**Kick-off: brushless steering servo for 1/8-scale race cars**

A maker of 1/8-scale competition cars wants a stronger steering servo for its kits and spares. Its racers strip servos on heavy cars and rebuild them between heats. We need a digital brushless servo, 1,500 a year.

**Performance at 8.4 V**
- Stall torque 4.31 N m (44 kg-cm); unloaded speed 730°/s, about 60° in 0.08 s.
- Hold 0.9 N m continuously.
- Travel 90° each way, with hard stops beyond it.
- Free play at the arm no more than 1°.
- The steering link pulls sideways on a 20 mm arm at full stall.

**Fit**
- The servo goes into a closed window, 41 x 20.5 mm, in a 2 mm plate, with its lead already attached.
- Four M3 screws with rubber grommets on a 48 x 10 mm pattern.
- At most 31 mm below the mounting face and 17 mm above it, output included.
- Output: standard 25-tooth servo spline, 5.9 mm over the teeth and standing out 4 mm, with an M3 arm screw.
- Mass 74 g.

**Supply and surroundings**
- 4.8 to 8.4 V and an ordinary servo pulse from the receiver, through a three-contact plug at 2.54 mm pitch. The receiver is up to 150 mm away.
- Dust, mud and spray. No ingress class is asked for, but the inside must stay clean.

**Service**
- A racer opens the servo and changes its gears at the track with one screwdriver and no soldering.

**Our shop**
We are a precision small-parts machining shop. Our toolroom can make only small single-cavity moulds, for pieces up to about 15 mm. We can't grind bores under 3 mm.

# The design

Heights count from the servo's base. Lengths count from the middle of the body, with the lead at the minus end.

**What the numbers ask for**

Stall sets the strength: 4.31 N m on a 20 mm arm pushes the spline sideways with 4,310 / 20 = 216 N. The window sets the body at 40 x 20 mm. With 1.2 mm walls, 17.6 mm of width is left for gears.

**1. A motor that fills the width, and 237:1**

I take a bought brushless motor, 17.4 mm in diameter and 18 mm long, with Hall sensors. It turns at 25,500 rpm at 7.4 V, so about 28,900 at 8.4 V. Divided by 237, that is 122 rpm, or 730°/s. Stalled on the servo's own supply it gives 24.7 mN m at 9.4 A. If the greased train passes 75%, the output gets 0.0247 x 237 x 0.75 = 4.4 N m. Both margins are thin.

**2. Four spur stages, because three don't fit**

Three equal stages need 6.2:1 each. With a 10-tooth pinion of module 0.5, the output wheel would then have 62 teeth and measure over 31 mm across. Four stages work:

| Stage | Teeth | Module | Face |
|---|---|---|---|
| Motor to first | 9:51 | 0.3 | 1.0 |
| First to second | 13:47 | 0.3 | 1.2 |
| Second to third | 10:35 | 0.4 | 2.2 |
| Third to output | 10:33 | 0.5 | 4.5 |

The output wheel is 17.1 mm over its tips, which leaves 0.25 mm a side. One more tooth would touch the walls. Pinions are shifted by +0.4 to limit undercut, and wheels by -0.4 to keep the centre distances.

**3. Folding the train over the motor**

The output stands at -10, the first and third gears share a pin at 0.75, and the motor stands at 9.75. In a straight row the first gear would stand at 18.75, right at the end wall. So the train folds back, and the second gear sits on the motor's own axis:

- A hollow post covers the motor pinion and carries a 2 mm pin.
- The first wheel reaches the motor pinion through a window in the post.
- The second wheel is a low hat over the post. Its pinion gets a 5.2 mm bore, long enough to keep the wheel from tilting.

The pins are needle rollers of 2.5 and 2 mm, hard and ground as bought. I estimate about 700 MPa of bending in the thicker one at stall, still to be tested.

**4. A ball bearing on either side of the output gear**

The last mesh carries 4,310 / 8.25 = 522 N along the pitch line, or 556 N with its separating part. Two bearings above the gear, 5 mm apart, would put 556 x (7.35 + 5) / 5 = 1,370 N on the nearer one and make the servo about 5 mm taller. One on either side shares the force: 292 N on the upper (696, static rating 670 N) and 264 N on the lower (694ZZ, 350 N).

The arm adds up to 301 N above and 85 N below, so at worst the upper bearing sees 593 N. A slimmer 618/6, rated 440 N, would be loaded to 1.3 times its rating, and stall is a load the brief names. Makers rate the 696 differently, so it is ordered by its 670 N. It leaves 1 mm of metal between its seat and the centre bush.

The wider bearing makes the cover 1.5 mm taller, which lifts the arm. Right under the deck, the lower bearing would then take up to 282 + 91 = 373 N. It sits 1 mm deeper, and the potentiometer with it, which brings that to 264 + 85 = 349 N. Makers' ratings for the 694ZZ differ too, so its order must name the 350 N.

**5. Gears that press together on their own teeth**

A plain press fit would carry the torque by friction alone. Instead, each compound pinion has its teeth turned down at one end, and they press into keyways in the wheel. The flanks carry torque and the ground tips centre the wheel.

The output gear, the compound pinions and the two upper wheels are 16MnCr5, hobbed and case-hardened. We can't grind the pinions' bores, so they are reamed before hardening. At stall the last flank sees roughly 2,600 MPa, at or slightly over the static limit of a hardened flank, and no running load.

The motor pinion is toughened 42CrMo4. The first wheel is titanium, which saves about 0.6 g over steel where the torque is still low. Its tooth roots see an estimated 330 MPa at full stall. Grade 2 yields at roughly 275 MPa and could bend, so the wheel is grade 5, which yields above 800 MPa.

**6. Stops and angle sensing at the output itself**

A lug under the output gear meets two blocks on the deck at 95°. At a radius of about 6.6 mm it pushes with 4,310 / 6.6 = 650 N on some 3.2 mm², about 200 MPa. A motor stalled on a stop would also put at least 650 x 11.2 / 15.5 = 470 N on the lower bearing, over its 350 N, so the controller must cut the current beyond 90°.

A 220° potentiometer sits under the same axis, so play in the train doesn't falsify its reading. An acetal coupling joins it to the gear, with crush ribs that take out the backlash at both ends.

**7. A metal case in three layers**

A moulded case would need moulds larger than we can make, and would hold the motor's heat in. At 0.9 N m the motor draws about 1.9 A, and 1.9² x 0.84 ohm is 3 W in the winding. So all three case parts are milled from 6061-T6 and anodised, and heat-sink paste fills the motor's bore.

The middle part holds the motor from below and the gears from above. Four M2 x 25 screws clamp the stack from the base, with 4 mm of thread engaged in the top cover. They stand outside the joint rings and need no seals. The rings, of 0.6 mm cord in 0.48 mm rebates, are squeezed by a fifth. A third ring seals the shaft above its bearing.

**8. Getting through the closed window**

The lead leaves 5.8 mm above the base, so the servo swings in lead first. With a square base edge it would need a 41.2 mm window in a 2 mm plate. A 1.2 mm chamfer brings that to 40.9 mm.

**9. One board, and no cable across a moving joint**

The board lies under the motor, whose eight terminals are soldered straight into it. A heat-conducting silicone pad on the bottom cover holds it up on two seats and insulates it. Three thin wires run from the potentiometer to a plug on the board. The 180 mm lead of 22 AWG is bonded into a nitrile grommet, whose flange inside the wall takes a tug.

**Making**

- Case parts: milled, then anodised.
- Gears: turned and hobbed. Wheels are broached, and the compound pinions' stubs are ground.
- Bushes: turned from brass and reamed.
- Coupling and grommet: small moulds within our limit.
- Pad: die-cut.
- Board: four layers. Check the Hall leads' order against the motor's data sheet before ordering.
- Bought: motor, potentiometer, bearings, pins, screws, O-rings, sensor plug and socket, lead with plug.

**Assembly**

1. Press each compound pinion into its wheel. Press bushes and bearings into the middle case and top cover, the shaft ring before its bearing, and seat the post pin.
2. Press the pinion onto the motor shaft with an anvil behind it. Fit the motor from below with paste and two screws.
3. Lower the first gear beside the post's flat, slide it into mesh and drop the centre pin through it.
4. Fit the potentiometer with its coupling, then the grommet and lead from inside. Push the receiver plug's shell onto the lead's contacts once they are outside, since it can't pass the lead's window.
5. Plug in the sensor, seat the board, and solder the lead and terminals from below.
6. Add the output gear at mid travel, then the second and third gears, all greased.
7. Fit the ring and top cover, then the ring, pad and bottom cover. Tighten the four screws with thread locker.
8. Calibrate neutral and travel.

For service, the same four screws free the top cover, and the gears lift out by hand. The coupling's blade also fits half a turn out, so the potentiometer must stay where it was.

**Check against the brief**

- Stall torque: 4.4 N m calculated; to be tested, since the 75% is an estimate. The last flank is at or slightly over its limit: before release that mesh needs a wider face, or its steel's limit proven.
- Speed: missed, if narrowly. 730°/s is calculated without drag, and any drag takes it below the target. The motor needs a slightly faster winding, chosen once the drag is measured; it will draw more current, which the controller limits so that the stall stays at 4.31 N m.
- Holding 0.9 N m: to be tested for heat.
- Travel: met, 90° each way, stops at 95°. Striking them at speed is to be tested.
- Free play: about 0.8° estimated; to be tested.
- Side pull at stall: met by calculation on the upper bearing, 593 N against its 670 N. The lower one just reaches its rating, 349 N against 350 N, and the calculated 4.4 N m would make it 356 N. Either the controller holds the stall to 4.31 N m, or this bearing must grow.
- Window: 40.9 mm needed of 41 mm at nominal size, with only 0.1 mm to spare; to be tested. The body's length still needs a tolerance that stays within this.
- Mounting pattern, spline and arm screw: met, with 48 x 10 mm, 25 teeth over 5.9 mm standing out 4 mm, and M3, though run-out and end chamfer leave full teeth on only about 3.2 mm of the spline.
- Height: met, 27.5 mm of 31 below the mounting face and 16.5 mm of 17 above.
- Mass: missed, about 86 g against 74 g. Steel gears and full-size bearings are the reason. Will the buyer take this?
- Supply and pulse: to be tested, above all a stall at 4.8 V.
- Lead: met, 180 mm less about 10 mm inside the case, against 150 mm.
- Dust and spray: every opening is sealed; to be tested.
- Trackside gear change: met for all gears but the motor pinion; missed there, since it is pressed on and its motor is soldered in. May it stay a workshop job? If not, the motor must plug into the board and be changed with its pinion, which costs depth.
- Shop limits: met. The largest moulding, the grommet, is 8.6 mm across against 15 mm, and no bore under 3 mm is ground.
- 1,500 a year: not shown; our machine hours per servo have to be added up.

**Not yet in the model that follows**

- Motor winding: settled before motors are ordered.
- Lower bearing: the parts list names only its type and size; the 350 N must be added before bearings are ordered.
- Last mesh: a wider face, or proof of its steel's limit. Only 0.5 mm of height is left above the mounting face, unless the tabs move up the case.
- Body length: its tolerance, for the window.
- Controller: the settings for the stall limit and the cut beyond 90°.
- Mass and motor pinion: release waits for the buyer's answers.

design.py (build123d, millimetres) builds the pieces and their assembly, and ends with product, the parts list, where each made piece names the folder of its shop programs. Its other words: bodies: what moves as one, the first standing still; joins: how the copies of a body hold; joints: a tree, each at 0 in the pose drawn; stops: copies that meet at the end of a range; couples: gears, screws, belts and cables; cables: drawn only; order: each copy with the way it comes from, and how far; show: about six seconds of the product at work; yearly: how many are made in a year; spec: the ratings, loads, sizes and flows of such a product; drives: what moves each axis; tolerances: datums, sizes and fits that matter, by piece. Part 1 of 2:

FILE: design.py
"""Standard-size brushless steering servo, 44 kg-cm at 8.4 V, in a milled aluminium case."""
from collections import namedtuple
from math import acos, atan, cos, degrees, radians, sin, tan

from build123d import *


# ---------------------------------------------------------------- case, outside
BODY_L, BODY_W, BODY_H = 40, 20, 39  # fits the standard 40 x 20 servo bay
BODY_R, TOP_CHAMFER = 2, 1.6
BOSS_D, BOSS_H, BOSS_CHAMFER = 11.2, 1, 0.5
TAB_SPAN, TAB_W, TAB_R = 54, 18.5, 2.2
TAB_Z, TAB_T, TAB_ROOT_R = 27.5, 2.5, 3.2
MOUNT_PITCH_X, MOUNT_PITCH_Y, MOUNT_D = 48, 10, 4.5  # standard servo pattern, for grommets and M3 screws
MOUTH_W, MOUTH_BLEND, MOUTH_R = 3, 1.5, 0.5
LOW_JOINT, HIGH_JOINT = 2.4, 22.6  # heights of the two seams
BASE_CHAMFER = 1.2  # lets the body swing into a closed bay, lead first

# ---------------------------------------------------------------- gear train: 237:1 in four spur stages
# Teeth, bores and pins are packed with molybdenum-disulphide grease: at its friction of 0.08 the train passes 75%.
Teeth = namedtuple("Teeth", "module count shift angle backlash")
MOTOR_TEETH = Teeth(0.3, 9, 0.4, 20, 0.015)
WHEEL1_TEETH = Teeth(0.3, 51, -0.4, 20, 0.05)  # its backlash takes up the motor's play in its bore
PINION1_TEETH = Teeth(0.3, 13, 0.4, 20, 0.015)
WHEEL2_TEETH = Teeth(0.3, 47, -0.4, 20, 0.015)
PINION2_TEETH = Teeth(0.4, 10, 0.4, 20, 0.02)
WHEEL3_TEETH = Teeth(0.4, 35, -0.4, 20, 0.02)
PINION3_TEETH = Teeth(0.5, 10, 0.4, 20, 0.02)
OUTPUT_TEETH = Teeth(0.5, 33, -0.4, 20, 0.02)
OUTPUT_X = -10
CENTRE_X = OUTPUT_X + OUTPUT_TEETH.module * (OUTPUT_TEETH.count + PINION3_TEETH.count) / 2
MOTOR_X = CENTRE_X + WHEEL3_TEETH.module * (WHEEL3_TEETH.count + PINION2_TEETH.count) / 2
WHEEL1_T, WHEEL2_T, WHEEL3_T, OUTPUT_T = 1, 1.2, 2.2, 4.5  # face widths
GAP, END_PLAY = 0.2, 0.1  # between wheels, and along the pins
PRESS, RUN, EDGE, LEAD_IN = 0.02, 0.03, 0.1, 0.3  # interference, running play, broken edge of small turned pieces, lead-in
DECK, DECK_T = 23.5, 1.9
WHEEL1_Z = DECK + GAP
WHEEL2_Z = WHEEL1_Z + WHEEL1_T + GAP
OUTPUT_Z = WHEEL2_Z + WHEEL2_T + GAP
WHEEL3_Z = OUTPUT_Z + OUTPUT_T + GAP
TRAIN_TOP = WHEEL3_Z + WHEEL3_T
# The second wheel covers the post like a low hat, so that its pinion's bore is long and reaches down toward the wheel's mesh.
HAT_D, HAT_BORE, HAT_H, CROWN_T = 9, 7.5, 4.6, 1.3
# The gear pins are needle rollers: hard, ground, and never longer than their size.
Pin = namedtuple("Pin", "d length")
CENTRE_PIN, POST_PIN = Pin(2.5, 13.8), Pin(2, 9.8)  # DIN 5402
GEAR_PLAY, PIN_FIT = 0.02, 0.01  # of a gear on its pin, and of a pin in its bush: 0.8 degrees of play at the arm
PIN_PILOT = 1.7  # drilled on under the post's pin; the step is the pin's shoulder
# A pinion's stub is its own teeth turned down; they are pressed into keyways in the wheel's bore.
Stub = namedtuple("Stub", "teeth d length bore pin edge")  # edge: the chamfer at the pinion's other end
STUB1 = Stub(PINION1_TEETH, 4.1, WHEEL1_T, 3.7, CENTRE_PIN, LEAD_IN)  # its chamfer passes under the output gear's teeth
STUB2 = Stub(PINION2_TEETH, 4.5, CROWN_T + GAP, 4, POST_PIN, EDGE)
STUB3 = Stub(PINION3_TEETH, 5.6, WHEEL3_T, 5, CENTRE_PIN, EDGE)
STUB_LEAD = 0.2  # leads the stub's teeth into the keyways
STUB_BAND, KEYWAY_BAND = "js6", "JS9"  # over the stub's tips and the keyways' floors: any tighter, and the pinion's bore grips its pin
PINION1_L = OUTPUT_Z - WHEEL1_Z
PINION2_Z = WHEEL2_Z + HAT_H - STUB2.length
PINION2_L = TRAIN_TOP - PINION2_Z
PINION3_L = TRAIN_TOP - OUTPUT_Z
MOTOR_PINION_L, MOTOR_PINION_BORE = 2.2, 1.485  # pressed on the motor's shaft of 1.49 to 1.5
MOTOR_PINION_LIMITS = (-0.004, 0.002)  # of its bore, which is then tight on the thinnest shaft too
BUSH_D, BUSH_L, BUSH_EDGE = 4.5, 1.7, 0.15
BUSH_LIMITS = (-0.005, 0.003)  # of its outside as drawn: r6, for H7 seats
BUSH_SEAT = BUSH_L - GAP
PIN_TOP = DECK - BUSH_SEAT + CENTRE_PIN.length
POST_SEAT = PINION2_Z - (PIN_TOP - POST_PIN.length)

# ---------------------------------------------------------------- output: a bearing on either side of the gear shares its tooth force
Bearing = namedtuple("Bearing", "bore d width inner outer")  # inner, outer: the rings' facing diameters
UPPER_BEARING = Bearing(6, 15, 5, 8.2, 13)  # 696, static rating 670 N; 593 N from teeth and arm at stall
LOWER_BEARING = Bearing(4, 11, 4, 6.4, 9.6)  # 694ZZ, static rating 350 N; 349 N from teeth and arm at stall
LOWER_SINK = 1.1  # of the lower bearing below the deck: the longer span keeps it within its rating
UPPER_SEAT_D, LOWER_SEAT_D = (bearing.d - PRESS / 2 for bearing in (UPPER_BEARING, LOWER_BEARING))  # N7 seats
JOURNAL_D, SPIGOT_D = (bearing.bore - PRESS / 2 for bearing in (UPPER_BEARING, LOWER_BEARING))  # g6: cover and gear lift off by hand
UPPER_RELIEF_D, LOWER_RELIEF_D = ((bearing.inner + bearing.outer) / 2 for bearing in (UPPER_BEARING, LOWER_BEARING))
RELIEF_H = 0.15  # in a seat's floor, which touches the outer ring only
UPPER_BEARING_Z = TRAIN_TOP + GAP
LOWER_BEARING_Z = DECK - LOWER_SINK - LOWER_BEARING.width
# Heights in the output gear count from its lower end.
TEETH_Z = OUTPUT_Z - LOWER_BEARING_Z
HUB_TOP = UPPER_BEARING_Z - END_PLAY - LOWER_BEARING_Z  # the case screws never squeeze the bearings
SPLINE_TEETH, SPLINE_D, SPLINE_ROOT, SPLINE_L = 25, 5.9, 5.3, 4  # standard 25T servo spline
SPLINE_LAND, SPLINE_CHAMFER = 0.2, 0.2  # share of a pitch that is flat at tip and root; edge
OUTPUT_L = BODY_H + BOSS_H + SPLINE_L - LOWER_BEARING_Z
RUN_OUT_D, RUN_OUT_R, RUN_OUT_SLOPE = 5.25, 0.5, 30  # round-bottomed run-out of the spline; its slope leads the shaft ring on
RUN_OUT_Z = OUTPUT_L - SPLINE_L + EDGE
ARM_THREAD, ARM_TAP_DRILL, ARM_SINK = 3, 2.5, 3.8  # M3 for the arm's screw
ARM_THREAD_L, ARM_HOLE_L = 6, 7.5
HUB_D, HUB_FILLET, LOWER_HUB_D = 6.6, 0.5, 5.4
TRAVEL, OVERTRAVEL = 90, 5  # degrees each way: the controller's range, and on from there to the stops
LUG_W, LUG_R, LUG_BLEND = 2, 7.35, 3.1  # the stop lug under the gear lies inside the teeth's roots
LUG_H = OUTPUT_Z - DECK - GAP
BLADE_T, BLADE_L = 1.6, 1.4  # the coupling's blade, in a slot across the gear's lower end

# ---------------------------------------------------------------- case, inside
WALL, ROOM_R, LIP_PLAY = 1.2, 3.2, 0.03
CEILING = TRAIN_TOP + END_PLAY + GAP
ROOF_T, SPINE_W, POCKET_R, POCKET_X = 1.5, 6.6, 2.6, -3
SHAFT_HOLE, PIN_RELIEF_D, PIN_RELIEF_H = 6.2, 4, 0.15  # the relief is the reamer's pilot, and its step the bush's shoulder
RIM_T, RIM_TOP = 0.7, OUTPUT_Z - HUB_FILLET  # the deck's rim locates the top cover and backs the two stop blocks
BLOCK_Y, BLOCK_W, BLOCK_EDGE, BLOCK_ROOT, BLOCK_BLEND = 5.6, 2.4, 0.2, 0.8, 1.6  # their toes let the lower bearing pass
POST_D, POST_BORE, POST_FLAT = 7, 4.8, 2  # hollow post over the motor pinion; the first wheel is lowered past its flat
POST_BORE_TOP, WINDOW_X = WHEEL2_Z + 0.5, MOTOR_X - 1
BAY_TOP, SLEEVE_T = 14.7, 1  # electronics bay, and the wall between it and the motor
CHANNEL_R, CHANNEL_W, CHANNEL_ANGLES, CHANNEL_TOP = 6.2, 5, (70, 360), LOWER_BEARING_Z - 1  # lightens the bay's roof
SEAT_Y, SEAT_H = 7.1, 0.4  # the board's edges lie on two seats; between them the sleeve's end is relieved
FLOOR_T, LIP_T, LIP_H, SHELF_X = 0.8, 0.8, 0.8, -16.3  # bottom cover, with a shelf under the board's lead end
Screw = namedtuple("Screw", "d length head_d head_h hole")  # pan heads with a cross recess
CASE_SCREW, POT_SCREW, MOTOR_SCREW = Screw(2, 25, 4, 1.6, 2.2), Screw(2, 4, 4, 1.6, 2.2), Screw(1.6, 3, 3.2, 1.3, 1.7)
SCREW_X, SCREW_Y, SCREW_TAP_DRILL = 17.8, 7.8, 1.6  # outside the joint rings
SCREW_THREAD_L, SCREW_HOLE_L = 5.2, 6.2
HEAD_RECESS, HEAD_RECESS_R = CASE_SCREW.head_h, 2.15
SCREW_PLACES = [(sx * SCREW_X, sy * SCREW_Y) for sx, sy in ((1, 1), (-1, 1), (-1, -1), (1, -1))]

# ---------------------------------------------------------------- seals, squeezed by about a fifth
JOINT_CORD, REBATE_W, REBATE_H = 0.6, 0.72, 0.48
SHAFT_CORD, SHAFT_GLAND_D, SHAFT_GLAND_H = 0.8, 7.35, 0.9

# ---------------------------------------------------------------- electrics
MOTOR_D, MOTOR_L, MOTOR_BORE = 17.4, 18, 17.45  # catalogue servo motor, with heat-sink paste in its bore
MOTOR_TOP = DECK - DECK_T
MOTOR_Z = MOTOR_TOP - MOTOR_L
MOTOR_SCREW_Y, MOTOR_THREAD_L, MOTOR_SINK_D, MOTOR_SINK_H = 5.5, 2.4, 3.4, 0.5  # two screws in its face hold and clock it
MOTOR_SCREW_PLACES = [(MOTOR_X, side * MOTOR_SCREW_Y) for side in (1, -1)]
SHAFT_D, SHAFT_OUT, NOSE_D, NOSE_H = 1.5, 3.4, 4.4, 0.7
MAGNET_D, MAGNET_L = 8, 11
TERMINAL_R, TERMINAL_ANGLES = 7.2, (228, 214, 201, 187, 173, 160, 146, 132)  # 1 to 8 run anticlockwise on the motor's back
PHASE_TERMINALS = (0, 3, 6)
PHASE_PIN_D, HALL_PIN_D, TERMINAL_L = 0.7, 0.5, 1.7  # as clipped after soldering
TERMINALS = [(TERMINAL_R * cos(radians(a)), TERMINAL_R * sin(radians(a)), PHASE_PIN_D if k in PHASE_TERMINALS else HALL_PIN_D)
             for k, a in enumerate(TERMINAL_ANGLES)]
POT_D, POT_H, POT_PILOT_D, POT_PILOT_H = 12, 4.5, 5, 0.8
POT_EAR_XY, POT_EAR_D, POT_EAR_T, POT_THREAD_L = (6.7, 4.7), 4.4, 1.5, 3.5
POT_SHAFT_D, POT_SHAFT_FLAT, POT_SHAFT_L = 1.5, 0.4, 3
POT_LUG_X, POT_LUG_L, POT_LUG_PITCH, POT_WIRE_D = -4, 1.5, 1.6, 0.6
COUPLING_D, COUPLING_PLAY = 3.2, 0.05
RIB_R, RIB_BITE, RIB_PITCH, RIB_ANGLES = 0.3, 0.08, 1.4, (225, 315)  # crush ribs take the backlash out of both its ends
COUPLING_Z = BAY_TOP + POT_PILOT_H + END_PLAY
COUPLING_L = LOWER_BEARING_Z + BLADE_L - COUPLING_Z
BOARD_Z, BOARD_T, BOARD_PLAY, PIN_PLAY = 2.5, 0.8, 0.2, 0.2
BOARD_TOP = BOARD_Z + BOARD_T
PAD_T = 0.8  # thermal pad: the transistors press into it, and it holds the board up on its seats
SOCKET_SIZE, SOCKET_AT = (4.25, 5, 2.9), (-6.3, -4.3)  # JST SH side-entry socket for the sensor, by its mouth
SENSOR_PLUG_SIZE, SENSOR_NOSE, SENSOR_KEY, SENSOR_PITCH = (2, 4, 2.8), (3, 3.8, 1.9), 0.5, 1  # JST SH plug: grip and nose
LEAD_D = 1.5  # flat lead of three wires, 22 AWG
LEAD_Z, LEAD_SLOPE = 5.8, 60  # low on the end wall, so that the servo enters a closed bay
LEAD_HOLES, LEAD_HOLE_D = [(-12.8, 2.3 * k) for k in (-1, 0, 1)], 1.2  # ground, plus, signal
LEAD_WINDOW = (6.2, 3)  # closed all round, so that the joint ring runs unbroken
# The lead is bonded into the grommet, whose flange inside the wall takes a tug and presses the board's end onto its shelf.
FLANGE, FLANGE_T, FLANGE_R, NOSE_L, BEAD_H, BEAD_L = (8.6, 5.4), 2, 1, 2.5, 0.4, 0.5
NECK_SQUEEZE, LEAD_SQUEEZE, LEAD_WEB = 0.15, 0.05, 0.6  # a side: the grommet is squeezed by a fifth between window and lead
PLUG_SIZE, PLUG_PITCH, PLUG_KEY = (14, 7.9, 2.7), 2.54, 0.7  # JR-type receiver plug
LOOP_X, LOOP_R, PLUG_AT = -56, 14, (15, 50)

FROM_BASE = (Align.CENTER, Align.CENTER, Align.MIN)


# ================================================================ sketches
def at(z):
    return Plane.XY.offset(z)


def rounded(corners):
    """A polygon through (x, y, corner radius)."""
    with BuildSketch() as sketch:
        Polygon(*[(x, y) for x, y, _ in corners], align=None)
        for x, y, radius in corners:
            fillet(sketch.vertices().sort_by_distance((x, y, 0))[0], radius)
    return sketch.sketch


def room_corners(grow=0):
    """The eight-sided room inside the walls, anticlockwise from the motor end; its slopes pass the case screws."""
    y = BODY_W / 2 - WALL + grow
    hub, half = (BODY_L - BODY_W) / 2, y * tan(radians(22.5))
    points = [(hub + y, -half), (hub + y, half), (hub + half, y), (-hub - half, y)]
    return [(s * px, s * py, ROOM_R + grow) for s in (1, -1) for px, py in points]


def room(grow=0):
    return rounded(room_corners(grow))


def body_outline():
    with BuildSketch() as sketch:
        RectangleRounded(BODY_L, BODY_W, BODY_R)
    return sketch.sketch


def tab_blank():
    """Body and tabs in plan, before the slots."""
    with BuildSketch() as sketch:
        add(body_outline())
        RectangleRounded(TAB_SPAN, TAB_W, TAB_R)
        fillet([v for v in sketch.vertices() if abs(abs(v.Y) - TAB_W / 2) < 1e-6 and abs(v.X) < BODY_L / 2], TAB_ROOT_R)
    return sketch.sketch


def tab_outline():
    """Body and tabs in plan, with the four open mounting slots."""
    with BuildSketch() as sketch:
        add(tab_blank())
        with GridLocations(MOUNT_PITCH_X, MOUNT_PITCH_Y, 2, 2):
            Circle(MOUNT_D / 2, mode=Mode.SUBTRACT)
        with GridLocations(TAB_SPAN, MOUNT_PITCH_Y, 2, 2):
            Rectangle(TAB_SPAN - MOUNT_PITCH_X, MOUTH_W, mode=Mode.SUBTRACT)
        def mouth_corners():
            return [v for v in sketch.vertices() if abs(abs(abs(v.Y) - MOUNT_PITCH_Y / 2) - MOUTH_W / 2) < 1e-6]
        fillet([v for v in mouth_corners() if abs(v.X) < TAB_SPAN / 2 - 1e-6], MOUTH_BLEND)
        fillet([v for v in mouth_corners() if abs(v.X) > TAB_SPAN / 2 - 1e-6], MOUTH_R)
    return sketch.sketch


def roof_pocket():
    """Lightens the cover round the spine that holds the two bushes."""
    corners, wall_y, half = room_corners(), BODY_W / 2 - WALL, SPINE_W / 2
    side = [(POCKET_X, wall_y, POCKET_R), (POCKET_X, half, POCKET_R), (MOTOR_X + half, half, half - GAP)]
    return rounded(corners[:3] + side + [(x, -y, r) for x, y, r in side[::-1]] + corners[7:])


def deck_outline(root_r=BLOCK_ROOT):
    """The deck inside its rim: two blocks stand into it, and the output gear's lug meets them."""
    corners, beyond = room_corners(-LIP_PLAY - RIM_T), radians(TRAVEL + OVERTRAVEL - 90)
    rim_y = corners[2][1]
    toe, root = (OUTPUT_X + LUG_W / 2 / cos(beyond) + y * tan(beyond) for y in (BLOCK_Y, rim_y))
    block = [(toe + BLOCK_W + rim_y - BLOCK_Y, rim_y, BLOCK_BLEND), (toe + BLOCK_W, BLOCK_Y, BLOCK_BLEND),
             (toe, BLOCK_Y, BLOCK_EDGE), (root, rim_y, root_r)]
    return rounded(corners[:3] + block + corners[3:7] + [(x, -y, r) for x, y, r in block[::-1]] + corners[7:])


def post_outline():
    with BuildSketch() as sketch:
        with Locations((MOTOR_X, 0)):
            Circle(POST_D / 2)
        with Locations((MOTOR_X - POST_FLAT, 0)):
            Rectangle(POST_D, POST_D, align=(Align.MAX, Align.CENTER), mode=Mode.SUBTRACT)
    return sketch.sketch


def bay_outline():
    """The electronics bay: the room up to the sleeve round the motor."""
    with BuildSketch() as sketch:
        add(room())
        with Locations((MOTOR_X, 0)):
            Circle(MOTOR_BORE / 2 + SLEEVE_T, mode=Mode.SUBTRACT)
            Rectangle(BODY_L, BODY_W, align=(Align.MIN, Align.CENTER), mode=Mode.SUBTRACT)
        fillet(sketch.vertices().group_by(Axis.X)[-1], ROOM_R)
    return sketch.sketch


def channel_outline():
    """The channel in the bay's roof; it leaves the potentiometer's seat and the rib for its screw."""
    start, end = CHANNEL_ANGLES
    with BuildSketch() as sketch:
        with BuildLine(mode=Mode.PRIVATE) as middle:
            CenterArc((OUTPUT_X, 0), CHANNEL_R, start, end - start)
        SlotArc(middle.wire(), CHANNEL_W)
    return sketch.sketch


def tray_corners(grow=0):
    """The bottom cover's tray: the room inside its lip, up to the shelf."""
    corners = room_corners(grow - LIP_T)
    x, y, radius = corners[3]
    shelf = SHELF_X - grow
    return corners[:4] + [(shelf, side * (y - (x - shelf)), radius) for side in (1, -1)] + corners[6:]


def lug_outline():
    """The output gear's lower hub, with the stop lug along +x."""
    with BuildSketch() as sketch:
        Rectangle(2 * LUG_R, LUG_W, align=(Align.MIN, Align.CENTER))
        Circle(LUG_R, mode=Mode.INTERSECT)
        Circle(LOWER_HUB_D / 2)
        fillet([v for v in sketch.vertices() if abs(abs(v.Y) - LUG_W / 2) < 1e-6 and v.X < LOWER_HUB_D / 2], LUG_BLEND)
    return sketch.sketch


def tip_radius(teeth):
    return teeth.module * (teeth.count / 2 + 1 + teeth.shift)


def root_radius(teeth):
    return teeth.module * (teeth.count / 2 - 1.25 + teeth.shift)


def half_tooth(teeth, radius):
    """Half the angle that an involute tooth fills at that radius."""
    pressure, pitch = radians(teeth.angle), teeth.module * teeth.count / 2
    thick = teeth.module * (radians(90) + 2 * teeth.shift * tan(pressure)) - teeth.backlash
    there = acos(min(1, pitch * cos(pressure) / radius))
    return degrees(thick / (2 * pitch) + tan(pressure) - pressure - tan(there) + there)


def polar(radius, angle):
    return radius * cos(radians(angle)), radius * sin(radians(angle))


def tooth_gaps(teeth):
    """All the gaps of a gear whose first tooth points along +x: involute flanks on a round root."""
    root, rim, middle = root_radius(teeth), tip_radius(teeth) + 0.02, 180 / teeth.count
    start = max(root + teeth.module / 4, teeth.module * teeth.count / 2 * cos(radians(teeth.angle)))
    radii = [start + (rim - start) * (k / 4) ** 1.5 for k in range(5)]
    left, right = ([polar(r, middle + side * (middle - half_tooth(teeth, r))) for r in radii] for side in (1, -1))
    with BuildSketch() as gap:
        with BuildLine():
            Spline(*right)
            ThreePointArc(right[-1], polar(rim, middle), left[-1])
            Spline(*left[::-1])
            ThreePointArc(left[0], polar(root, middle), right[0])
        make_face()
    with BuildSketch() as gaps:
        with PolarLocations(0, teeth.count):
            add(gap.sketch)
    return gaps.sketch


def serration_corners():
    """Corners of the output spline, whose first tooth points along -x."""
    pitch = 360 / SPLINE_TEETH
    land, tip, root = SPLINE_LAND * pitch / 2, SPLINE_D / 2, SPLINE_ROOT / 2
    tooth = [(root, land - pitch / 2), (tip, -land), (tip, land), (root, pitch / 2 - land)]
    return [polar(r, 180 + k * pitch + a) for k in range(SPLINE_TEETH) for r, a in tooth]


def keyway_corners(stub):
    """Foot and head of the keyway for a tooth of the stub, each as radius and half angle."""
    return [(radius, half_tooth(stub.teeth, radius)) for radius in (stub.bore / 2, (stub.d - PRESS) / 2)]


def socket(stub):
    """A wheel's bore with its keyways: straight flanks grip the stub's teeth, and round floors centre it on their ground tips."""
    (inner, foot), (outer, head) = keyway_corners(stub)
    with BuildSketch() as keyway:
        with BuildLine():
            Polyline(polar(outer, head), polar(inner, foot), polar(inner, -foot), polar(outer, -head))
            RadiusArc(polar(outer, head), polar(outer, -head), outer)
        make_face()
    with BuildSketch() as sketch:
        Circle(inner)
        with PolarLocations(0, stub.teeth.count):
            add(keyway.sketch)
    return sketch.sketch


def seat(d, depth, lead):
    """A flat-bottomed hole with a lead-in, going down from z = 0."""
    with BuildPart() as hole:
        revolve(section([(0, 0), (d / 2 + lead, 0), (d / 2, -lead), (d / 2, -depth), (0, -depth)]), Axis.Z)
    return hole.part


def section(points):
    """Half section (radius, height) of a turned piece, to be revolved about z."""
    with BuildSketch(Plane.XZ) as sketch:
        Polygon(*points, align=None)
    return sketch.sketch


def broken(points):
    """The same section with a chamfer at each corner (radius, height, size) that gives one."""
    out = []
    for before, corner, after in zip(points[-1:] + points, points, points[1:] + points[:1]):
        here = Vector(*corner[:2])
        spots = [here + (Vector(*other[:2]) - here).normalized() * corner[2] for other in (before, after)] if len(corner) > 2 else [here]
        out += [(spot.X, spot.Y) for spot in spots]
    return out


# ================================================================ case
def make_top_cover():
    with BuildPart() as cover:
        with BuildSketch(at(HIGH_JOINT)):
            add(body_outline())
        extrude(amount=BODY_H - HIGH_JOINT)
        chamfer(cover.edges().group_by(Axis.Z)[-1], TOP_CHAMFER)
        with Locations((OUTPUT_X, 0, BODY_H)):
            Cylinder(BOSS_D / 2, BOSS_H, align=FROM_BASE)
        chamfer(cover.edges().group_by(Axis.Z)[-1], BOSS_CHAMFER)
        with BuildSketch(at(TAB_Z)):
            add(tab_outline())
        extrude(amount=TAB_T)
        # rebate for the joint ring, gear room and roof pocket
        for outline, top in ((room(REBATE_W), HIGH_JOINT + REBATE_H), (room(), CEILING), (roof_pocket(), BODY_H - ROOF_T)):
            with BuildSketch(at(HIGH_JOINT)):
                add(outline)
            extrude(amount=top - HIGH_JOINT, mode=Mode.SUBTRACT)
        # bearing seat with its relief, gland of the shaft ring and shaft hole
        seat_top = UPPER_BEARING_Z + UPPER_BEARING.width
        with Locations((OUTPUT_X, 0, CEILING)):
            Cone(UPPER_SEAT_D / 2 + GAP, UPPER_SEAT_D / 2, GAP, align=FROM_BASE, mode=Mode.SUBTRACT)
            for d, top in ((UPPER_SEAT_D, seat_top), (UPPER_RELIEF_D, seat_top + RELIEF_H), (SHAFT_GLAND_D, seat_top + SHAFT_GLAND_H),
                           (SHAFT_HOLE, BODY_H + BOSS_H)):
                Cylinder(d / 2, top - CEILING, align=FROM_BASE, mode=Mode.SUBTRACT)
        # bush seats
        with Locations((CENTRE_X, 0, CEILING), (MOTOR_X, 0, CEILING)):
            Cone(BUSH_D / 2 + GAP, BUSH_D / 2, GAP, align=FROM_BASE, mode=Mode.SUBTRACT)
            Cylinder(BUSH_D / 2, BUSH_SEAT, align=FROM_BASE, mode=Mode.SUBTRACT)
            Cylinder(PIN_RELIEF_D / 2, PIN_TOP + PIN_RELIEF_H - CEILING, align=FROM_BASE, mode=Mode.SUBTRACT)
        # blind M2 threads
        with Locations(*[(x, y, HIGH_JOINT) for x, y in SCREW_PLACES]):
            Cylinder(CASE_SCREW.d / 2, SCREW_THREAD_L, align=FROM_BASE, mode=Mode.SUBTRACT)
            Cylinder(SCREW_TAP_DRILL / 2, SCREW_HOLE_L, align=FROM_BASE, mode=Mode.SUBTRACT)
    return cover.part


def make_middle_case():
    with BuildPart() as case:
        with BuildSketch(at(LOW_JOINT)):
            add(body_outline())
        extrude(amount=HIGH_JOINT - LOW_JOINT)
        # the rim that locates the top cover, and inside it the gear deck with the stop blocks
        with BuildSketch(at(HIGH_JOINT)):
            add(room(-LIP_PLAY))
        extrude(amount=RIM_TOP - HIGH_JOINT)
        chamfer(case.edges().group_by(Axis.Z)[-1], LEAD_IN)
        with BuildSketch(at(DECK)):
            add(deck_outline())
        extrude(amount=RIM_TOP - DECK, mode=Mode.SUBTRACT)
        # post for the second gear, with the window through which the first wheel reaches the motor pinion
        with BuildSketch(at(DECK)):
            add(post_outline())
        extrude(amount=PINION2_Z - DECK)
        chamfer(case.edges().group_by(Axis.Z)[-1], LEAD_IN)
        with Locations((WINDOW_X, 0, DECK)):
            Box(POST_D, POST_D, POST_BORE_TOP - DECK, align=(Align.MAX, Align.CENTER, Align.MIN), mode=Mode.SUBTRACT)
        # rebate for the joint ring, room for the board and the bottom cover's lip, electronics bay and the channel in its roof
        for outline, top in ((room(REBATE_W), LOW_JOINT + REBATE_H), (room(), BOARD_TOP), (bay_outline(), BAY_TOP), (channel_outline(), CHANNEL_TOP)):
            with BuildSketch(at(LOW_JOINT)):
                add(outline)
            extrude(amount=top - LOW_JOINT, mode=Mode.SUBTRACT)
        with Locations((OUTPUT_X, 0, BOARD_TOP)):
            Box(MOTOR_X - OUTPUT_X, 2 * SEAT_Y, SEAT_H, align=(Align.MIN, Align.CENTER, Align.MIN), mode=Mode.SUBTRACT)
        # motor bore, room for its pinion, and the holes for its screws
        with Locations((MOTOR_X, 0, BOARD_TOP)):
            for d, top in ((MOTOR_BORE, MOTOR_TOP), (POST_BORE, POST_BORE_TOP), (PIN_PILOT, PINION2_Z)):
                Cylinder(d / 2, top - BOARD_TOP, align=FROM_BASE, mode=Mode.SUBTRACT)
        with Locations(*[(x, y, DECK) for x, y in MOTOR_SCREW_PLACES]):
            CounterBoreHole(MOTOR_SCREW.hole / 2, MOTOR_SINK_D / 2, MOTOR_SINK_H, DECK_T)
        # seats of the post's pin, the centre bush and the lower bearing
        with Locations((MOTOR_X, 0, PINION2_Z)):
            add(seat(POST_PIN.d, POST_SEAT, GAP), mode=Mode.SUBTRACT)
        with Locations((CENTRE_X, 0, DECK)):
            add(seat(BUSH_D, BUSH_SEAT, GAP), mode=Mode.SUBTRACT)
        with Locations((OUTPUT_X, 0, DECK)):
            add(seat(LOWER_SEAT_D, DECK - LOWER_BEARING_Z, GAP), mode=Mode.SUBTRACT)
            # the potentiometer's pilot goes through, so that a drift reaches the bearing; the M2 thread is for its ear
            CounterBoreHole(POT_PILOT_D / 2, LOWER_RELIEF_D / 2, DECK - LOWER_BEARING_Z + RELIEF_H, DECK - BAY_TOP)
            with Locations(POT_EAR_XY):
                CounterBoreHole(POT_SCREW.d / 2, POT_SCREW.hole / 2, DECK - BAY_TOP - POT_THREAD_L, DECK - BAY_TOP)
        with Locations(*[(x, y, HIGH_JOINT) for x, y in SCREW_PLACES]):
            Hole(CASE_SCREW.hole / 2)
        with BuildSketch(Plane.YZ.offset(-BODY_L / 2)):
            with Locations((0, LEAD_Z)):
                SlotOverall(*LEAD_WINDOW)
        extrude(amount=2 * WALL, mode=Mode.SUBTRACT)
    return case.part


def make_bottom_cover():
    with BuildPart() as cover:
        with BuildSketch():
            add(body_outline())
        extrude(amount=LOW_JOINT)
        chamfer(cover.edges().group_by(Axis.Z)[0], BASE_CHAMFER)
        with BuildSketch(at(LOW_JOINT)):
            add(room(-LIP_PLAY))
        extrude(amount=LIP_H)
        chamfer(cover.edges().group_by(Axis.Z)[-1], GAP)
        # the shelf for the board's lead end, and the tray
        for outline, floor in ((room(-LIP_T), BOARD_Z), (rounded(tray_corners()), FLOOR_T)):
            with BuildSketch(at(floor)):
                add(outline)
            extrude(amount=LOW_JOINT + LIP_H - floor, mode=Mode.SUBTRACT)
        # open corners sink the screw heads
        with BuildSketch():
            with GridLocations(2 * (SCREW_X + HEAD_RECESS_R), 2 * (SCREW_Y + HEAD_RECESS_R), 2, 2):
                RectangleRounded(4 * HEAD_RECESS_R, 4 * HEAD_RECESS_R, HEAD_RECESS_R)
        extrude(amount=HEAD_RECESS, mode=Mode.SUBTRACT)
        with Locations(*[(x, y, HEAD_RECESS) for x, y in SCREW_PLACES]):
            Hole(CASE_SCREW.hole / 2)
    return cover.part


# ================================================================ gears
def run_out_section():
    """The groove between journal and spline, as a section to be revolved about z."""
    centre, slope = RUN_OUT_D / 2 + RUN_OUT_R, radians(RUN_OUT_SLOPE)
    foot_r, foot_z = centre - RUN_OUT_R * cos(slope), RUN_OUT_Z - RUN_OUT_R * sin(slope)
    with BuildSketch(Plane.XZ) as sketch:
        with BuildLine():
            Polyline((centre, RUN_OUT_Z + RUN_OUT_R), (centre, foot_z - (centre - foot_r) / tan(slope)), (foot_r, foot_z))
            ThreePointArc((foot_r, foot_z), (RUN_OUT_D / 2, RUN_OUT_Z), (centre, RUN_OUT_Z + RUN_OUT_R))
        make_face()
    return sketch.sketch


def make_output_gear():
    rim, journal, spigot, spline = tip_radius(OUTPUT_TEETH), JOURNAL_D / 2, SPIGOT_D / 2, SPLINE_D / 2
    top, edge = TEETH_Z + OUTPUT_T, SPLINE_CHAMFER
    with BuildPart() as gear:
        revolve(section(broken([
            (0, 0), (spigot, 0, LEAD_IN), (spigot, LOWER_BEARING.width), (LOWER_HUB_D / 2, LOWER_BEARING.width), (LOWER_HUB_D / 2, TEETH_Z),
            (rim, TEETH_Z, edge), (rim, top, edge), (HUB_D / 2, top), (HUB_D / 2, HUB_TOP), (journal, HUB_TOP),
            (journal, RUN_OUT_Z), (spline, RUN_OUT_Z), (spline, OUTPUT_L, edge), (0, OUTPUT_L)])), Axis.Z)
        fillet(gear.edges().filter_by(GeomType.CIRCLE).filter_by_position(Axis.Z, top - EDGE, top + EDGE).sort_by(SortBy.RADIUS)[0], HUB_FILLET)
        revolve(run_out_section(), Axis.Z, mode=Mode.SUBTRACT)
        # the stop lug with a root radius along its flanks and round the hub, and the slot for the sensor coupling
        with BuildSketch(at(TEETH_Z)):
            add(lug_outline())
        extrude(amount=-LUG_H)
        root = gear.edges().filter_by_position(Axis.Z, TEETH_Z - EDGE / 2, TEETH_Z + EDGE / 2)
        fillet([e for e in root if (e @ 0.5 - Vector(0, 0, TEETH_Z)).length < LUG_R + GAP], HUB_FILLET)
        with BuildSketch(at(TEETH_Z)):
            Circle(rim)
            Circle(LUG_R, mode=Mode.SUBTRACT)
        extrude(amount=-LUG_H, mode=Mode.SUBTRACT)
        Box(LOWER_HUB_D, BLADE_T, BLADE_L + END_PLAY, align=FROM_BASE, mode=Mode.SUBTRACT)
        # teeth, spline and the thread for the arm's screw
        with BuildSketch(at(TEETH_Z)):
            add(tooth_gaps(OUTPUT_TEETH))
        extrude(amount=OUTPUT_T, mode=Mode.SUBTRACT)
        with BuildSketch(at(RUN_OUT_Z)):
            Circle(HUB_D / 2)
            Polygon(*serration_corners(), align=None, mode=Mode.SUBTRACT)
        extrude(amount=SPLINE_L, mode=Mode.SUBTRACT)
        with Locations((0, 0, OUTPUT_L)):
            add(seat(ARM_THREAD, ARM_THREAD_L, (ARM_SINK - ARM_THREAD) / 2), mode=Mode.SUBTRACT)
            Hole(ARM_TAP_DRILL / 2, ARM_HOLE_L)
    return gear.part


def pinion_section(stub, length):
    """A pinion with its stub at z = 0."""
    # too fine to grind, the bore is reamed before hardening in place of being lapped after it
    bore, rim = (stub.pin.d + GEAR_PLAY) / 2, tip_radius(stub.teeth)
    return broken([(bore, 0, EDGE), (stub.d / 2, 0, STUB_LEAD), (stub.d / 2, stub.length), (rim, stub.length), (rim, length, stub.edge),
                   (bore, length, EDGE)])


def wheel_section(teeth, bore, width):
    rim = tip_radius(teeth)
    return broken([(bore / 2, 0, EDGE), (rim, 0, EDGE), (rim, width, EDGE), (bore / 2, width, EDGE)])


def hat_section():
    rim, crown = tip_radius(WHEEL2_TEETH), HAT_H - CROWN_T
    return broken([(STUB2.bore / 2, crown), (HAT_BORE / 2, crown), (HAT_BORE / 2, 0, EDGE), (rim, 0, EDGE), (rim, WHEEL2_T, EDGE),
                   (HAT_D / 2, WHEEL2_T), (HAT_D / 2, HAT_H, EDGE), (STUB2.bore / 2, HAT_H, EDGE)])


def spur_gear(half_section, teeth, width, stub=None):
    """A turned blank with its teeth, and with the keyways for a pinion's stub if it is a wheel."""
    with BuildPart() as gear:
        revolve(section(half_section), Axis.Z)
        extrude(tooth_gaps(teeth), amount=width, dir=(0, 0, 1), mode=Mode.SUBTRACT)
        if stub:
            extrude(socket(stub), amount=max(z for _, z in half_section), dir=(0, 0, 1), mode=Mode.SUBTRACT)
    return gear.part


def make_motor_pinion():
    return spur_gear(wheel_section(MOTOR_TEETH, MOTOR_PINION_BORE, MOTOR_PINION_L), MOTOR_TEETH, MOTOR_PINION_L)


def make_first_wheel():
    return spur_gear(wheel_section(WHEEL1_TEETH, STUB1.bore, WHEEL1_T), WHEEL1_TEETH, WHEEL1_T, STUB1)


def make_first_pinion():
    return spur_gear(pinion_section(STUB1, PINION1_L), PINION1_TEETH, PINION1_L)


def make_second_wheel():
    return spur_gear(hat_section(), WHEEL2_TEETH, WHEEL2_T, STUB2)


def make_second_pinion():
    return spur_gear(pinion_section(STUB2, PINION2_L), PINION2_TEETH, PINION2_L)


def make_third_wheel():
    return spur_gear(wheel_section(WHEEL3_TEETH, STUB3.bore, WHEEL3_T), WHEEL3_TEETH, WHEEL3_T, STUB3)


def make_third_pinion():
    return spur_gear(pinion_section(STUB3, PINION3_L), PINION3_TEETH, PINION3_L)


def bush_for(pin):
    bore, rim = (pin.d + PIN_FIT) / 2, (BUSH_D + PRESS) / 2
    with BuildPart() as bush:
        revolve(section(broken([(bore, 0), (rim, 0, BUSH_EDGE), (rim, BUSH_L, BUSH_EDGE), (bore, BUSH_L, BUSH_EDGE)])), Axis.Z)
    return bush.part


def make_bush():
    return bush_for(CENTRE_PIN)


def make_post_bush():
    return bush_for(POST_PIN)


# ================================================================ sensor drive, board and lead
def pot_shaft_outline(play=0):
    with BuildSketch() as sketch:
        Circle(POT_SHAFT_D / 2 + play)
        with Locations((0, POT_SHAFT_D / 2 - POT_SHAFT_FLAT)):
            Rectangle(2 * POT_SHAFT_D, POT_SHAFT_D, align=(Align.CENTER, Align.MIN), mode=Mode.SUBTRACT)
    return sketch.sketch


def make_coupling():
    with BuildPart() as coupling:
        with BuildSketch():
            Circle(COUPLING_D / 2)
        extrude(amount=COUPLING_L, taper=0.6)
        # blade with two ribs on each flat, and their lead-in
        crest = BLADE_T / 2 + RIB_BITE
        with BuildSketch(at(COUPLING_L)):
            with GridLocations(0, BLADE_T - 2 * COUPLING_PLAY + COUPLING_D, 1, 2):
                Rectangle(COUPLING_D, COUPLING_D)
            with GridLocations(RIB_PITCH, 2 * (crest - RIB_R), 2, 2):
                Circle(RIB_R, mode=Mode.SUBTRACT)
        extrude(amount=-BLADE_L - GAP, mode=Mode.SUBTRACT)
        with Locations(*[Location((0, side * crest, COUPLING_L), (45, 0, 0)) for side in (1, -1)]):
            Box(COUPLING_D, 2 * LEAD_IN, 2 * LEAD_IN, mode=Mode.SUBTRACT)
        # socket with two ribs, which press the shaft onto its flat
        with BuildSketch():
            add(pot_shaft_outline(COUPLING_PLAY))
            with Locations(*[polar(POT_SHAFT_D / 2 - RIB_BITE + RIB_R, angle) for angle in RIB_ANGLES]):
                Circle(RIB_R, mode=Mode.SUBTRACT)
        extrude(amount=BAY_TOP + POT_SHAFT_L - COUPLING_Z, mode=Mode.SUBTRACT)
    return coupling.part


def board_outline():
    return room(-LIP_T - BOARD_PLAY)


def make_board():
    with BuildPart() as board:
        with BuildSketch():
            add(board_outline())
            for x, y, d in TERMINALS:
                with Locations((MOTOR_X + x, y)):
                    Circle((d + PIN_PLAY) / 2, mode=Mode.SUBTRACT)
            with Locations(*LEAD_HOLES):
                Circle(LEAD_HOLE_D / 2, mode=Mode.SUBTRACT)
        extrude(amount=BOARD_T)
    return board.part


def pad_corners():
    return tray_corners(-LEAD_IN)


def make_pad():
    with BuildPart() as pad:
        with BuildSketch():
            add(rounded(pad_corners()))
        extrude(amount=PAD_T)
    return pad.part


def lead_passage():
    with BuildSketch() as sketch:
        with GridLocations(LEAD_D, 0, 3, 1):
            Circle(LEAD_D / 2 - LEAD_SQUEEZE)
        Rectangle(2 * LEAD_D, LEAD_WEB)
    return sketch.sketch


def make_grommet():
    """Along z: flange and neck below the case wall's outer face at z = 0, bead and nose above it."""
    with BuildPart() as grommet:
        # the flange follows the inside of the end wall
        with BuildSketch(at(-WALL)):
            RectangleRounded(*FLANGE, FLANGE_R)
        extrude(amount=-FLANGE_T)
        with BuildSketch(Plane((0, 0, -BODY_L / 2), (0, 0, -1), (0, -1, 0))):
            add(room())
        extrude(amount=FLANGE[1], both=True, mode=Mode.INTERSECT)
        with BuildSketch():
            SlotOverall(*(size + 2 * NECK_SQUEEZE for size in LEAD_WINDOW))
        extrude(amount=-WALL - FLANGE_T)
        # the bead snaps out through the window behind the nose
        with BuildSketch():
            SlotOverall(*(size + 2 * BEAD_H for size in LEAD_WINDOW))
        extrude(amount=BEAD_L, taper=degrees(atan(BEAD_H / BEAD_L)))
        with BuildSketch(at(BEAD_L)):
            SlotOverall(*LEAD_WINDOW)
        extrude(amount=NOSE_L - BEAD_L, taper=3)
        extrude(lead_passage(), amount=WALL + FLANGE_T + NOSE_L, both=True, mode=Mode.SUBTRACT)
    return grommet.part


# ================================================================ bought parts
def make_motor():
    with BuildPart() as motor:
        Cylinder(MOTOR_D / 2, MOTOR_L, align=FROM_BASE)
        fillet(motor.edges().group_by(Axis.Z)[-1], 0.6)
        Cylinder(NOSE_D / 2, MOTOR_L + NOSE_H, align=FROM_BASE)
        for x, y, d in TERMINALS:
            with Locations((x, y, -TERMINAL_L)):
                Cylinder(d / 2, TERMINAL_L, align=FROM_BASE)
        with Locations((0, MOTOR_SCREW_Y, MOTOR_L), (0, -MOTOR_SCREW_Y, MOTOR_L)):
            Hole(MOTOR_SCREW.d / 2, MOTOR_THREAD_L)
        with Locations((0, 0, MOTOR_L / 2)):
            Cylinder(MAGNET_D / 2 + GAP, MAGNET_L + 2 * END_PLAY, mode=Mode.SUBTRACT)
        # open at the back, where an anvil backs the shaft while the pinion is pressed on
        Cylinder((SHAFT_D + RUN) / 2, MOTOR_L + NOSE_H, align=FROM_BASE, mode=Mode.SUBTRACT)
    return motor.part


def make_rotor():
    with BuildPart() as rotor:
        with Locations((0, 0, GAP)):
            Cylinder(SHAFT_D / 2, MOTOR_L + SHAFT_OUT - GAP, align=FROM_BASE)
        chamfer(rotor.edges().group_by(Axis.Z)[-1], EDGE)
        with Locations((0, 0, MOTOR_L / 2)):
            Cylinder(MAGNET_D / 2, MAGNET_L)
    return rotor.part


def make_potentiometer():
    """Its mounting face is z = 0."""
    with BuildPart() as pot:
        with BuildSketch():
            Circle(POT_D / 2)
        extrude(amount=-POT_H)
        with BuildSketch():
            SlotCenterPoint((POT_EAR_XY[0] / 2, POT_EAR_XY[1] / 2), POT_EAR_XY, POT_EAR_D)
        extrude(amount=-POT_EAR_T)
        Cylinder((POT_PILOT_D - EDGE) / 2, POT_PILOT_H - EDGE, align=FROM_BASE)
        with Locations((POT_LUG_X, 0, -POT_H - POT_LUG_L)):
            with GridLocations(0, POT_LUG_PITCH, 1, 3):
                Box(0.3, 1, POT_LUG_L, align=FROM_BASE)
        with Locations(POT_EAR_XY):
            Hole(POT_SCREW.hole / 2)
        with Locations((0, 0, -POT_H / 2)):
            Cylinder(POT_D / 2 - 1.5, 1 + 2 * RUN, mode=Mode.SUBTRACT)
            Cylinder((POT_SHAFT_D + RUN) / 2, POT_H, align=FROM_BASE, mode=Mode.SUBTRACT)
    return pot.part


def make_wiper():
    """The potentiometer's wiper disc and its shaft with one flat."""
    with BuildPart() as wiper:
        with Locations((0, 0, -POT_H / 2)):
            Cylinder(POT_D / 2 - 1.5 - GAP, 1)
            Cylinder(POT_SHAFT_D / 2, POT_H / 2 + POT_PILOT_H, align=FROM_BASE)
        extrude(pot_shaft_outline(), amount=POT_SHAFT_L, dir=(0, 0, 1))
        chamfer(wiper.edges().group_by(Axis.Z)[-1], GAP)
    return wiper.part


def make_inner_ring(bearing):
    """With balls, cage and any shields as one band, which reaches the outer ring"""
    with BuildPart() as ring:
        bore, land, track, width = bearing.bore / 2, bearing.inner / 2, (bearing.outer - RUN) / 2, bearing.width
        revolve(section(broken([(bore, 0, EDGE), (land, 0), (land, GAP), (track, GAP), (track, width - GAP), (land, width - GAP),
                                (land, width), (bore, width, EDGE)])), Axis.Z)
    return ring.part


def make_outer_ring(bearing):
    with BuildPart() as ring:
        land, rim = bearing.outer / 2, bearing.d / 2
        revolve(section(broken([(land, 0), (rim, 0, EDGE), (rim, bearing.width, EDGE), (land, bearing.width)])), Axis.Z)
    return ring.part


def make_pin(pin):
    with BuildPart() as roller:
        Cylinder(pin.d / 2, pin.length, align=FROM_BASE)
        chamfer(roller.edges().filter_by(GeomType.CIRCLE), GAP)
    return roller.part


def make_screw(size):
    with BuildPart() as screw:
        Cylinder(size.head_d / 2, size.head_h, align=FROM_BASE)
        fillet(screw.edges().group_by(Axis.Z)[-1], size.head_h / 2)
        with Locations((0, 0, -size.length)):
            Cylinder(size.d / 2, size.length, align=FROM_BASE)
        chamfer(screw.edges().group_by(Axis.Z)[0], GAP)
        with BuildSketch(at(size.head_h)):
            for angle in (0, 90):
                Rectangle(size.d, size.d / 4, rotation=angle)
        extrude(amount=-size.d / 2, mode=Mode.SUBTRACT)
    return screw.part


def make_o_ring(bore, cord):
    with BuildPart() as ring:
        Torus((bore + cord) / 2, cord / 2)
    return ring.part


def make_joint_ring():
    """A round O-ring as it lies stretched round the eight-sided lip."""
    path = room(REBATE_W / 2).wire()
    with BuildPart() as ring:
        with BuildSketch(Plane(path @ 0, z_dir=path % 0)):
            Circle(JOINT_CORD / 2)
        sweep(path=path)
    return ring.part


def sensor_nose(tight=0):
    """The sensor plug's nose, from the socket's mouth at x = 0 inward; the two chamfered edges are its key."""
    length, width, height = SENSOR_NOSE
    with BuildPart() as nose:
        with Locations((0, 0, SOCKET_SIZE[2] / 2)):
            Box(length, width + tight, height + tight, align=(Align.MAX, Align.CENTER, Align.CENTER))
        chamfer(nose.edges().filter_by(Axis.X).group_by(Axis.Z)[-1], SENSOR_KEY)
    return nose.part


def make_sensor_socket():
    with BuildPart() as housing:
        Box(*SOCKET_SIZE, align=(Align.MAX, Align.CENTER, Align.MIN))
        add(sensor_nose(), mode=Mode.SUBTRACT)
    return housing.part


def make_sensor_plug():
    with BuildPart() as plug:
        add(sensor_nose(PRESS))
        with Locations((0, 0, SOCKET_SIZE[2] / 2)):
            Box(*SENSOR_PLUG_SIZE, align=(Align.MIN, Align.CENTER, Align.CENTER))
        with BuildSketch(Plane.YZ.offset(SENSOR_PLUG_SIZE[0])):
            with Locations((0, SOCKET_SIZE[2] / 2)):
                with GridLocations(SENSOR_PITCH, 0, 3, 1):
                    Rectangle(POT_WIRE_D + EDGE, POT_WIRE_D + EDGE)
        extrude(amount=-SENSOR_PLUG_SIZE[0] / 2, mode=Mode.SUBTRACT)
    return plug.part


def make_plug():
    """Wires enter at x = 0; the two chamfered edges are its key."""
    length, width, height = PLUG_SIZE
    with BuildPart() as plug:
        Box(length, width, height, align=(Align.MIN, Align.CENTER, Align.MIN))
        chamfer(plug.edges().filter_by(Axis.X).group_by(Axis.Z)[-1], PLUG_KEY)
        for x, size, depth in ((0, LEAD_D + 0.2, 3), (length, 1, -6)):
            with BuildSketch(Plane.YZ.offset(x)):
                with Locations((0, height / 2)):
                    with GridLocations(PLUG_PITCH, 0, 3, 1):
                        Rectangle(size, size)
            extrude(amount=depth, mode=Mode.SUBTRACT)
        with Locations((length / 2, 0, height)):
            with GridLocations(0, PLUG_PITCH, 1, 3):
                Box(3, 1.3, 0.6, mode=Mode.SUBTRACT)
    return plug.part


# ================================================================ assembly
def meshing(angle, teeth, toward, other):
    """The angle at which the other gear meshes with one that stands at angle, when it lies in the direction toward."""
    return toward + 180 + 180 / other.count - (angle - toward) * teeth.count / other.count


OUTPUT_ANGLE = 180  # at neutral the stop lug points away from the centre gears
GEAR3_ANGLE = meshing(OUTPUT_ANGLE, OUTPUT_TEETH, 0, PINION3_TEETH)
GEAR2_ANGLE = meshing(GEAR3_ANGLE, WHEEL3_TEETH, 0, PINION2_TEETH)
GEAR1_ANGLE = meshing(GEAR2_ANGLE, WHEEL2_TEETH, 180, PINION1_TEETH)
MOTOR_ANGLE = meshing(GEAR1_ANGLE, WHEEL1_TEETH, 0, MOTOR_TEETH)
FLIPPED = Rot(180, 0, 0)


def place(x, z, angle=0):
    return Location((x, 0, z), (0, 0, angle))

if __name__ == "__main__":
    bush, joint_ring = make_bush(), make_joint_ring()
    case_screw, motor_screw = make_screw(CASE_SCREW), make_screw(MOTOR_SCREW)
    assembly = Compound(children=[
        Location() * make_middle_case(),  # Middle case-1
        Location() * make_top_cover(),  # Top cover-1
        Location() * make_bottom_cover(),  # Bottom cover-1
        place(OUTPUT_X, LOWER_BEARING_Z, OUTPUT_ANGLE) * make_output_gear(),  # Output gear-1
        place(CENTRE_X, WHEEL3_Z, GEAR3_ANGLE) * make_third_wheel(),  # Third wheel-1
        place(CENTRE_X, TRAIN_TOP, GEAR3_ANGLE) * FLIPPED * make_third_pinion(),  # Third pinion-1
        place(MOTOR_X, WHEEL2_Z, GEAR2_ANGLE) * make_second_wheel(),  # Second wheel-1
        place(MOTOR_X, PINION2_Z, GEAR2_ANGLE) * make_second_pinion(),  # Second pinion-1
        place(CENTRE_X, WHEEL1_Z, GEAR1_ANGLE) * make_first_wheel(),  # First wheel-1
        place(CENTRE_X, WHEEL1_Z, GEAR1_ANGLE) * make_first_pinion(),  # First pinion-1
        place(MOTOR_X, MOTOR_TOP + SHAFT_OUT - MOTOR_PINION_L, MOTOR_ANGLE) * make_motor_pinion(),  # Motor pinion-1
        place(CENTRE_X, PIN_TOP - CENTRE_PIN.length) * make_pin(CENTRE_PIN),  # Centre pin-1
        place(MOTOR_X, PIN_TOP - POST_PIN.length) * make_pin(POST_PIN),  # Post pin-1
        place(CENTRE_X, DECK - BUSH_SEAT) * bush,  # Bush-1
        place(CENTRE_X, CEILING + BUSH_SEAT) * FLIPPED * bush,  # Bush-2
        place(MOTOR_X, CEILING + BUSH_SEAT) * FLIPPED * make_post_bush(),  # Post bush-1
        place(OUTPUT_X, UPPER_BEARING_Z) * make_inner_ring(UPPER_BEARING),  # Upper bearing inner-1
        place(OUTPUT_X, UPPER_BEARING_Z) * make_outer_ring(UPPER_BEARING),  # Upper bearing outer-1
        place(OUTPUT_X, LOWER_BEARING_Z) * make_inner_ring(LOWER_BEARING),  # Lower bearing inner-1
        place(OUTPUT_X, LOWER_BEARING_Z) * make_outer_ring(LOWER_BEARING),  # Lower bearing outer-1
        place(MOTOR_X, MOTOR_Z) * make_motor(),  # Motor-1
        place(MOTOR_X, MOTOR_Z) * make_rotor(),  # Motor rotor-1
        *[Pos(x, y, DECK - MOTOR_SINK_H) * motor_screw for x, y in MOTOR_SCREW_PLACES],  # Motor screw
        place(OUTPUT_X, BAY_TOP) * make_potentiometer(),  # Potentiometer-1
        place(OUTPUT_X, BAY_TOP) * make_wiper(),  # Potentiometer shaft-1
        place(OUTPUT_X, COUPLING_Z) * make_coupling(),  # Sensor coupling-1
        place(OUTPUT_X, BAY_TOP - POT_EAR_T) * Pos(*POT_EAR_XY) * FLIPPED * make_screw(POT_SCREW),  # Sensor screw-1
        place(0, BOARD_Z) * make_board(),  # Control board-1
        Pos(*SOCKET_AT, BOARD_TOP) * make_sensor_socket(),  # Sensor socket-1
        Pos(*SOCKET_AT, BOARD_TOP) * make_sensor_plug(),  # Sensor plug-1
        place(0, FLOOR_T) * make_pad(),  # Insulating pad-1
        Plane((-BODY_L / 2, 0, LEAD_Z), (0, 1, 0), (-1, 0, 0)).location * make_grommet(),  # Grommet-1
        *[place(0, z + REBATE_H / 2) * joint_ring for z in (HIGH_JOINT, LOW_JOINT)],  # Joint ring
        place(OUTPUT_X, UPPER_BEARING_Z + UPPER_BEARING.width + SHAFT_GLAND_H / 2) * make_o_ring(UPPER_BEARING.bore, SHAFT_CORD),  # Shaft ring-1
        *[Pos(x, y, HEAD_RECESS) * FLIPPED * case_screw for x, y in SCREW_PLACES],  # Case screw
        Pos(*PLUG_AT) * make_plug(),  # Plug-1
    ])


# ================================================================ product
UP, DOWN = [0, 0, 1], [0, 0, -1]
STALL_TORQUE, SPEED = 4.31, 730  # N m, and degrees a second (60 degrees in 0.08 s), at 8.4 V
WHEEL1_SLIDE = CENTRE_X + tip_radius(WHEEL1_TEETH) + EDGE - (MOTOR_X - POST_FLAT)  # from beside the post's flat into mesh
ARM_L = 20  # a usual steering arm, whose link pushes the spline sideways


def lead_wire(k):
    """One of the three wires, from its hole in the board through the grommet to the plug."""
    (hole_x, hole_y), side, low = LEAD_HOLES[k + 1], k * LEAD_D, LEAD_D / 2
    plug_x, plug_y = PLUG_AT
    points = [([hole_x, hole_y, BOARD_TOP], [-cos(radians(LEAD_SLOPE)), 0, sin(radians(LEAD_SLOPE))]),
              ([-BODY_L / 2 + WALL + FLANGE_T, side, LEAD_Z], [-1, 0, 0]),
              ([-BODY_L / 2 - NOSE_L, side, LEAD_Z], [-1, 0, 0]),
              ([LOOP_X, side, low], [-1, 0, 0]),
              ([LOOP_X - LOOP_R + side, LOOP_R, low], [0, 1, 0]),
              ([LOOP_X - LOOP_R + side, plug_y - LOOP_R, low], [0, 1, 0]),
              ([LOOP_X, plug_y - side, low], [1, 0, 0]),
              ([plug_x - LOOP_R, plug_y - side, low], [1, 0, 0]),
              ([plug_x + 3, plug_y - k * PLUG_PITCH, PLUG_SIZE[2] / 2], [1, 0, 0])]
    return {"d": LEAD_D, "finish": "black plastic", "through": [["case", *point] for point in points]}


def sensor_wire(k, colour):
    """One of the potentiometer's three wires; their loop lets the plug go in while the board is still outside the case."""
    x, y = SOCKET_AT[0] + SENSOR_PLUG_SIZE[0], SOCKET_AT[1] + k * SENSOR_PITCH
    low, high = BOARD_TOP + SOCKET_SIZE[2] / 2, BAY_TOP - POT_H - POT_LUG_L + POT_WIRE_D
    points = [([x, y, low], [1, 0, 0]), ([x + (high - low) / 2, y, (low + high) / 2], UP), ([x, y, high], [-1, 0, 0]),
              ([OUTPUT_X + POT_LUG_X, k * POT_LUG_PITCH, high], [-1, 0, 0])]
    return {"d": POT_WIRE_D, "finish": f"{colour} plastic", "through": [["case", *point] for point in points]}


def hinge(name, x, z, **more):
    return {"name": name, "type": "hinge", "on": "case", "moves": name, "at": [x, 0, z], "axis": UP, **more}


def mesh(follows, drive, wheel, pinion, between):
    return {"follows": follows, "drive": drive, "ratio": -wheel.count / pinion.count, "between": between}


def put(*copies, way=UP, travel=20):
    return {"put": list(copies), "from": way, "travel": travel}


def numbered(name, count):
    return [f"{name}-{k + 1}" for k in range(count)]


CASE_METAL = {"material": "aluminium 6061-T6", "finish": "black anodised"}
GEAR_STEEL = {"material": "case-hardening steel 16MnCr5", "finish": "steel"}
BRASS = {"material": "brass C360", "finish": "brass"}
STAINLESS = {"material": "stainless steel 304", "finish": "stainless steel"}
NITRILE = {"material": "rubber NBR", "finish": "black rubber"}
MOTOR = "brushless servo motor 17.4 x 18 with Hall sensors, 7.4 V 15.4 W, 25500 rpm, 23 mNm stall"
MOTOR_THREADS = [{"male": False, "d": MOTOR_SCREW.d, "pitch": 0.35, "from": [0, y, MOTOR_L], "to": [0, y, MOTOR_L - MOTOR_THREAD_L]}
                 for _, y in MOTOR_SCREW_PLACES]
POT = "servo potentiometer 5 kohm, 12 mm, 220 degrees"
COMPOUND_GEARS = [("First", STUB1, WHEEL1_T), ("Second", STUB2, HAT_H), ("Third", STUB3, WHEEL3_T)]  # with the wheel's height
UPPER, LOWER = "ball bearing 696, greased, 6 x 15 x 5, static rating 670 N", "ball bearing 694ZZ 4 x 11 x 4"

product = {
    "name": "Brushless steering servo, 44 kg-cm",
    "yearly": 1500,
    "pieces": {
        "Top cover": {"folder": "top_cover", **CASE_METAL},
        "Middle case": {"folder": "middle_case", **CASE_METAL},
        "Bottom cover": {"folder": "bottom_cover", **CASE_METAL},
        "Output gear": {"folder": "output_gear", **GEAR_STEEL},
        "Third wheel": {"folder": "third_wheel", **GEAR_STEEL},
        "Third pinion": {"folder": "third_pinion", **GEAR_STEEL},
        "Second wheel": {"folder": "second_wheel", **GEAR_STEEL},
        "Second pinion": {"folder": "second_pinion", **GEAR_STEEL},
        "First wheel": {"folder": "first_wheel", "material": "titanium grade 5", "finish": "titanium"},
        "First pinion": {"folder": "first_pinion", **GEAR_STEEL},
        "Motor pinion": {"folder": "motor_pinion", "material": "alloy steel 42CrMo4", "finish": "steel"},  # toughened as sold
        "Bush": {"folder": "bush", **BRASS},
        "Post bush": {"folder": "post_bush", **BRASS},
        "Sensor coupling": {"folder": "sensor_coupling", "material": "acetal (POM)", "finish": "black plastic"},
        "Control board": {"folder": "control_board", "material": "FR4", "finish": "green plastic"},
        "Insulating pad": {"folder": "insulating_pad", "material": "silicone", "finish": "grey rubber"},  # heat-conducting, self-adhesive
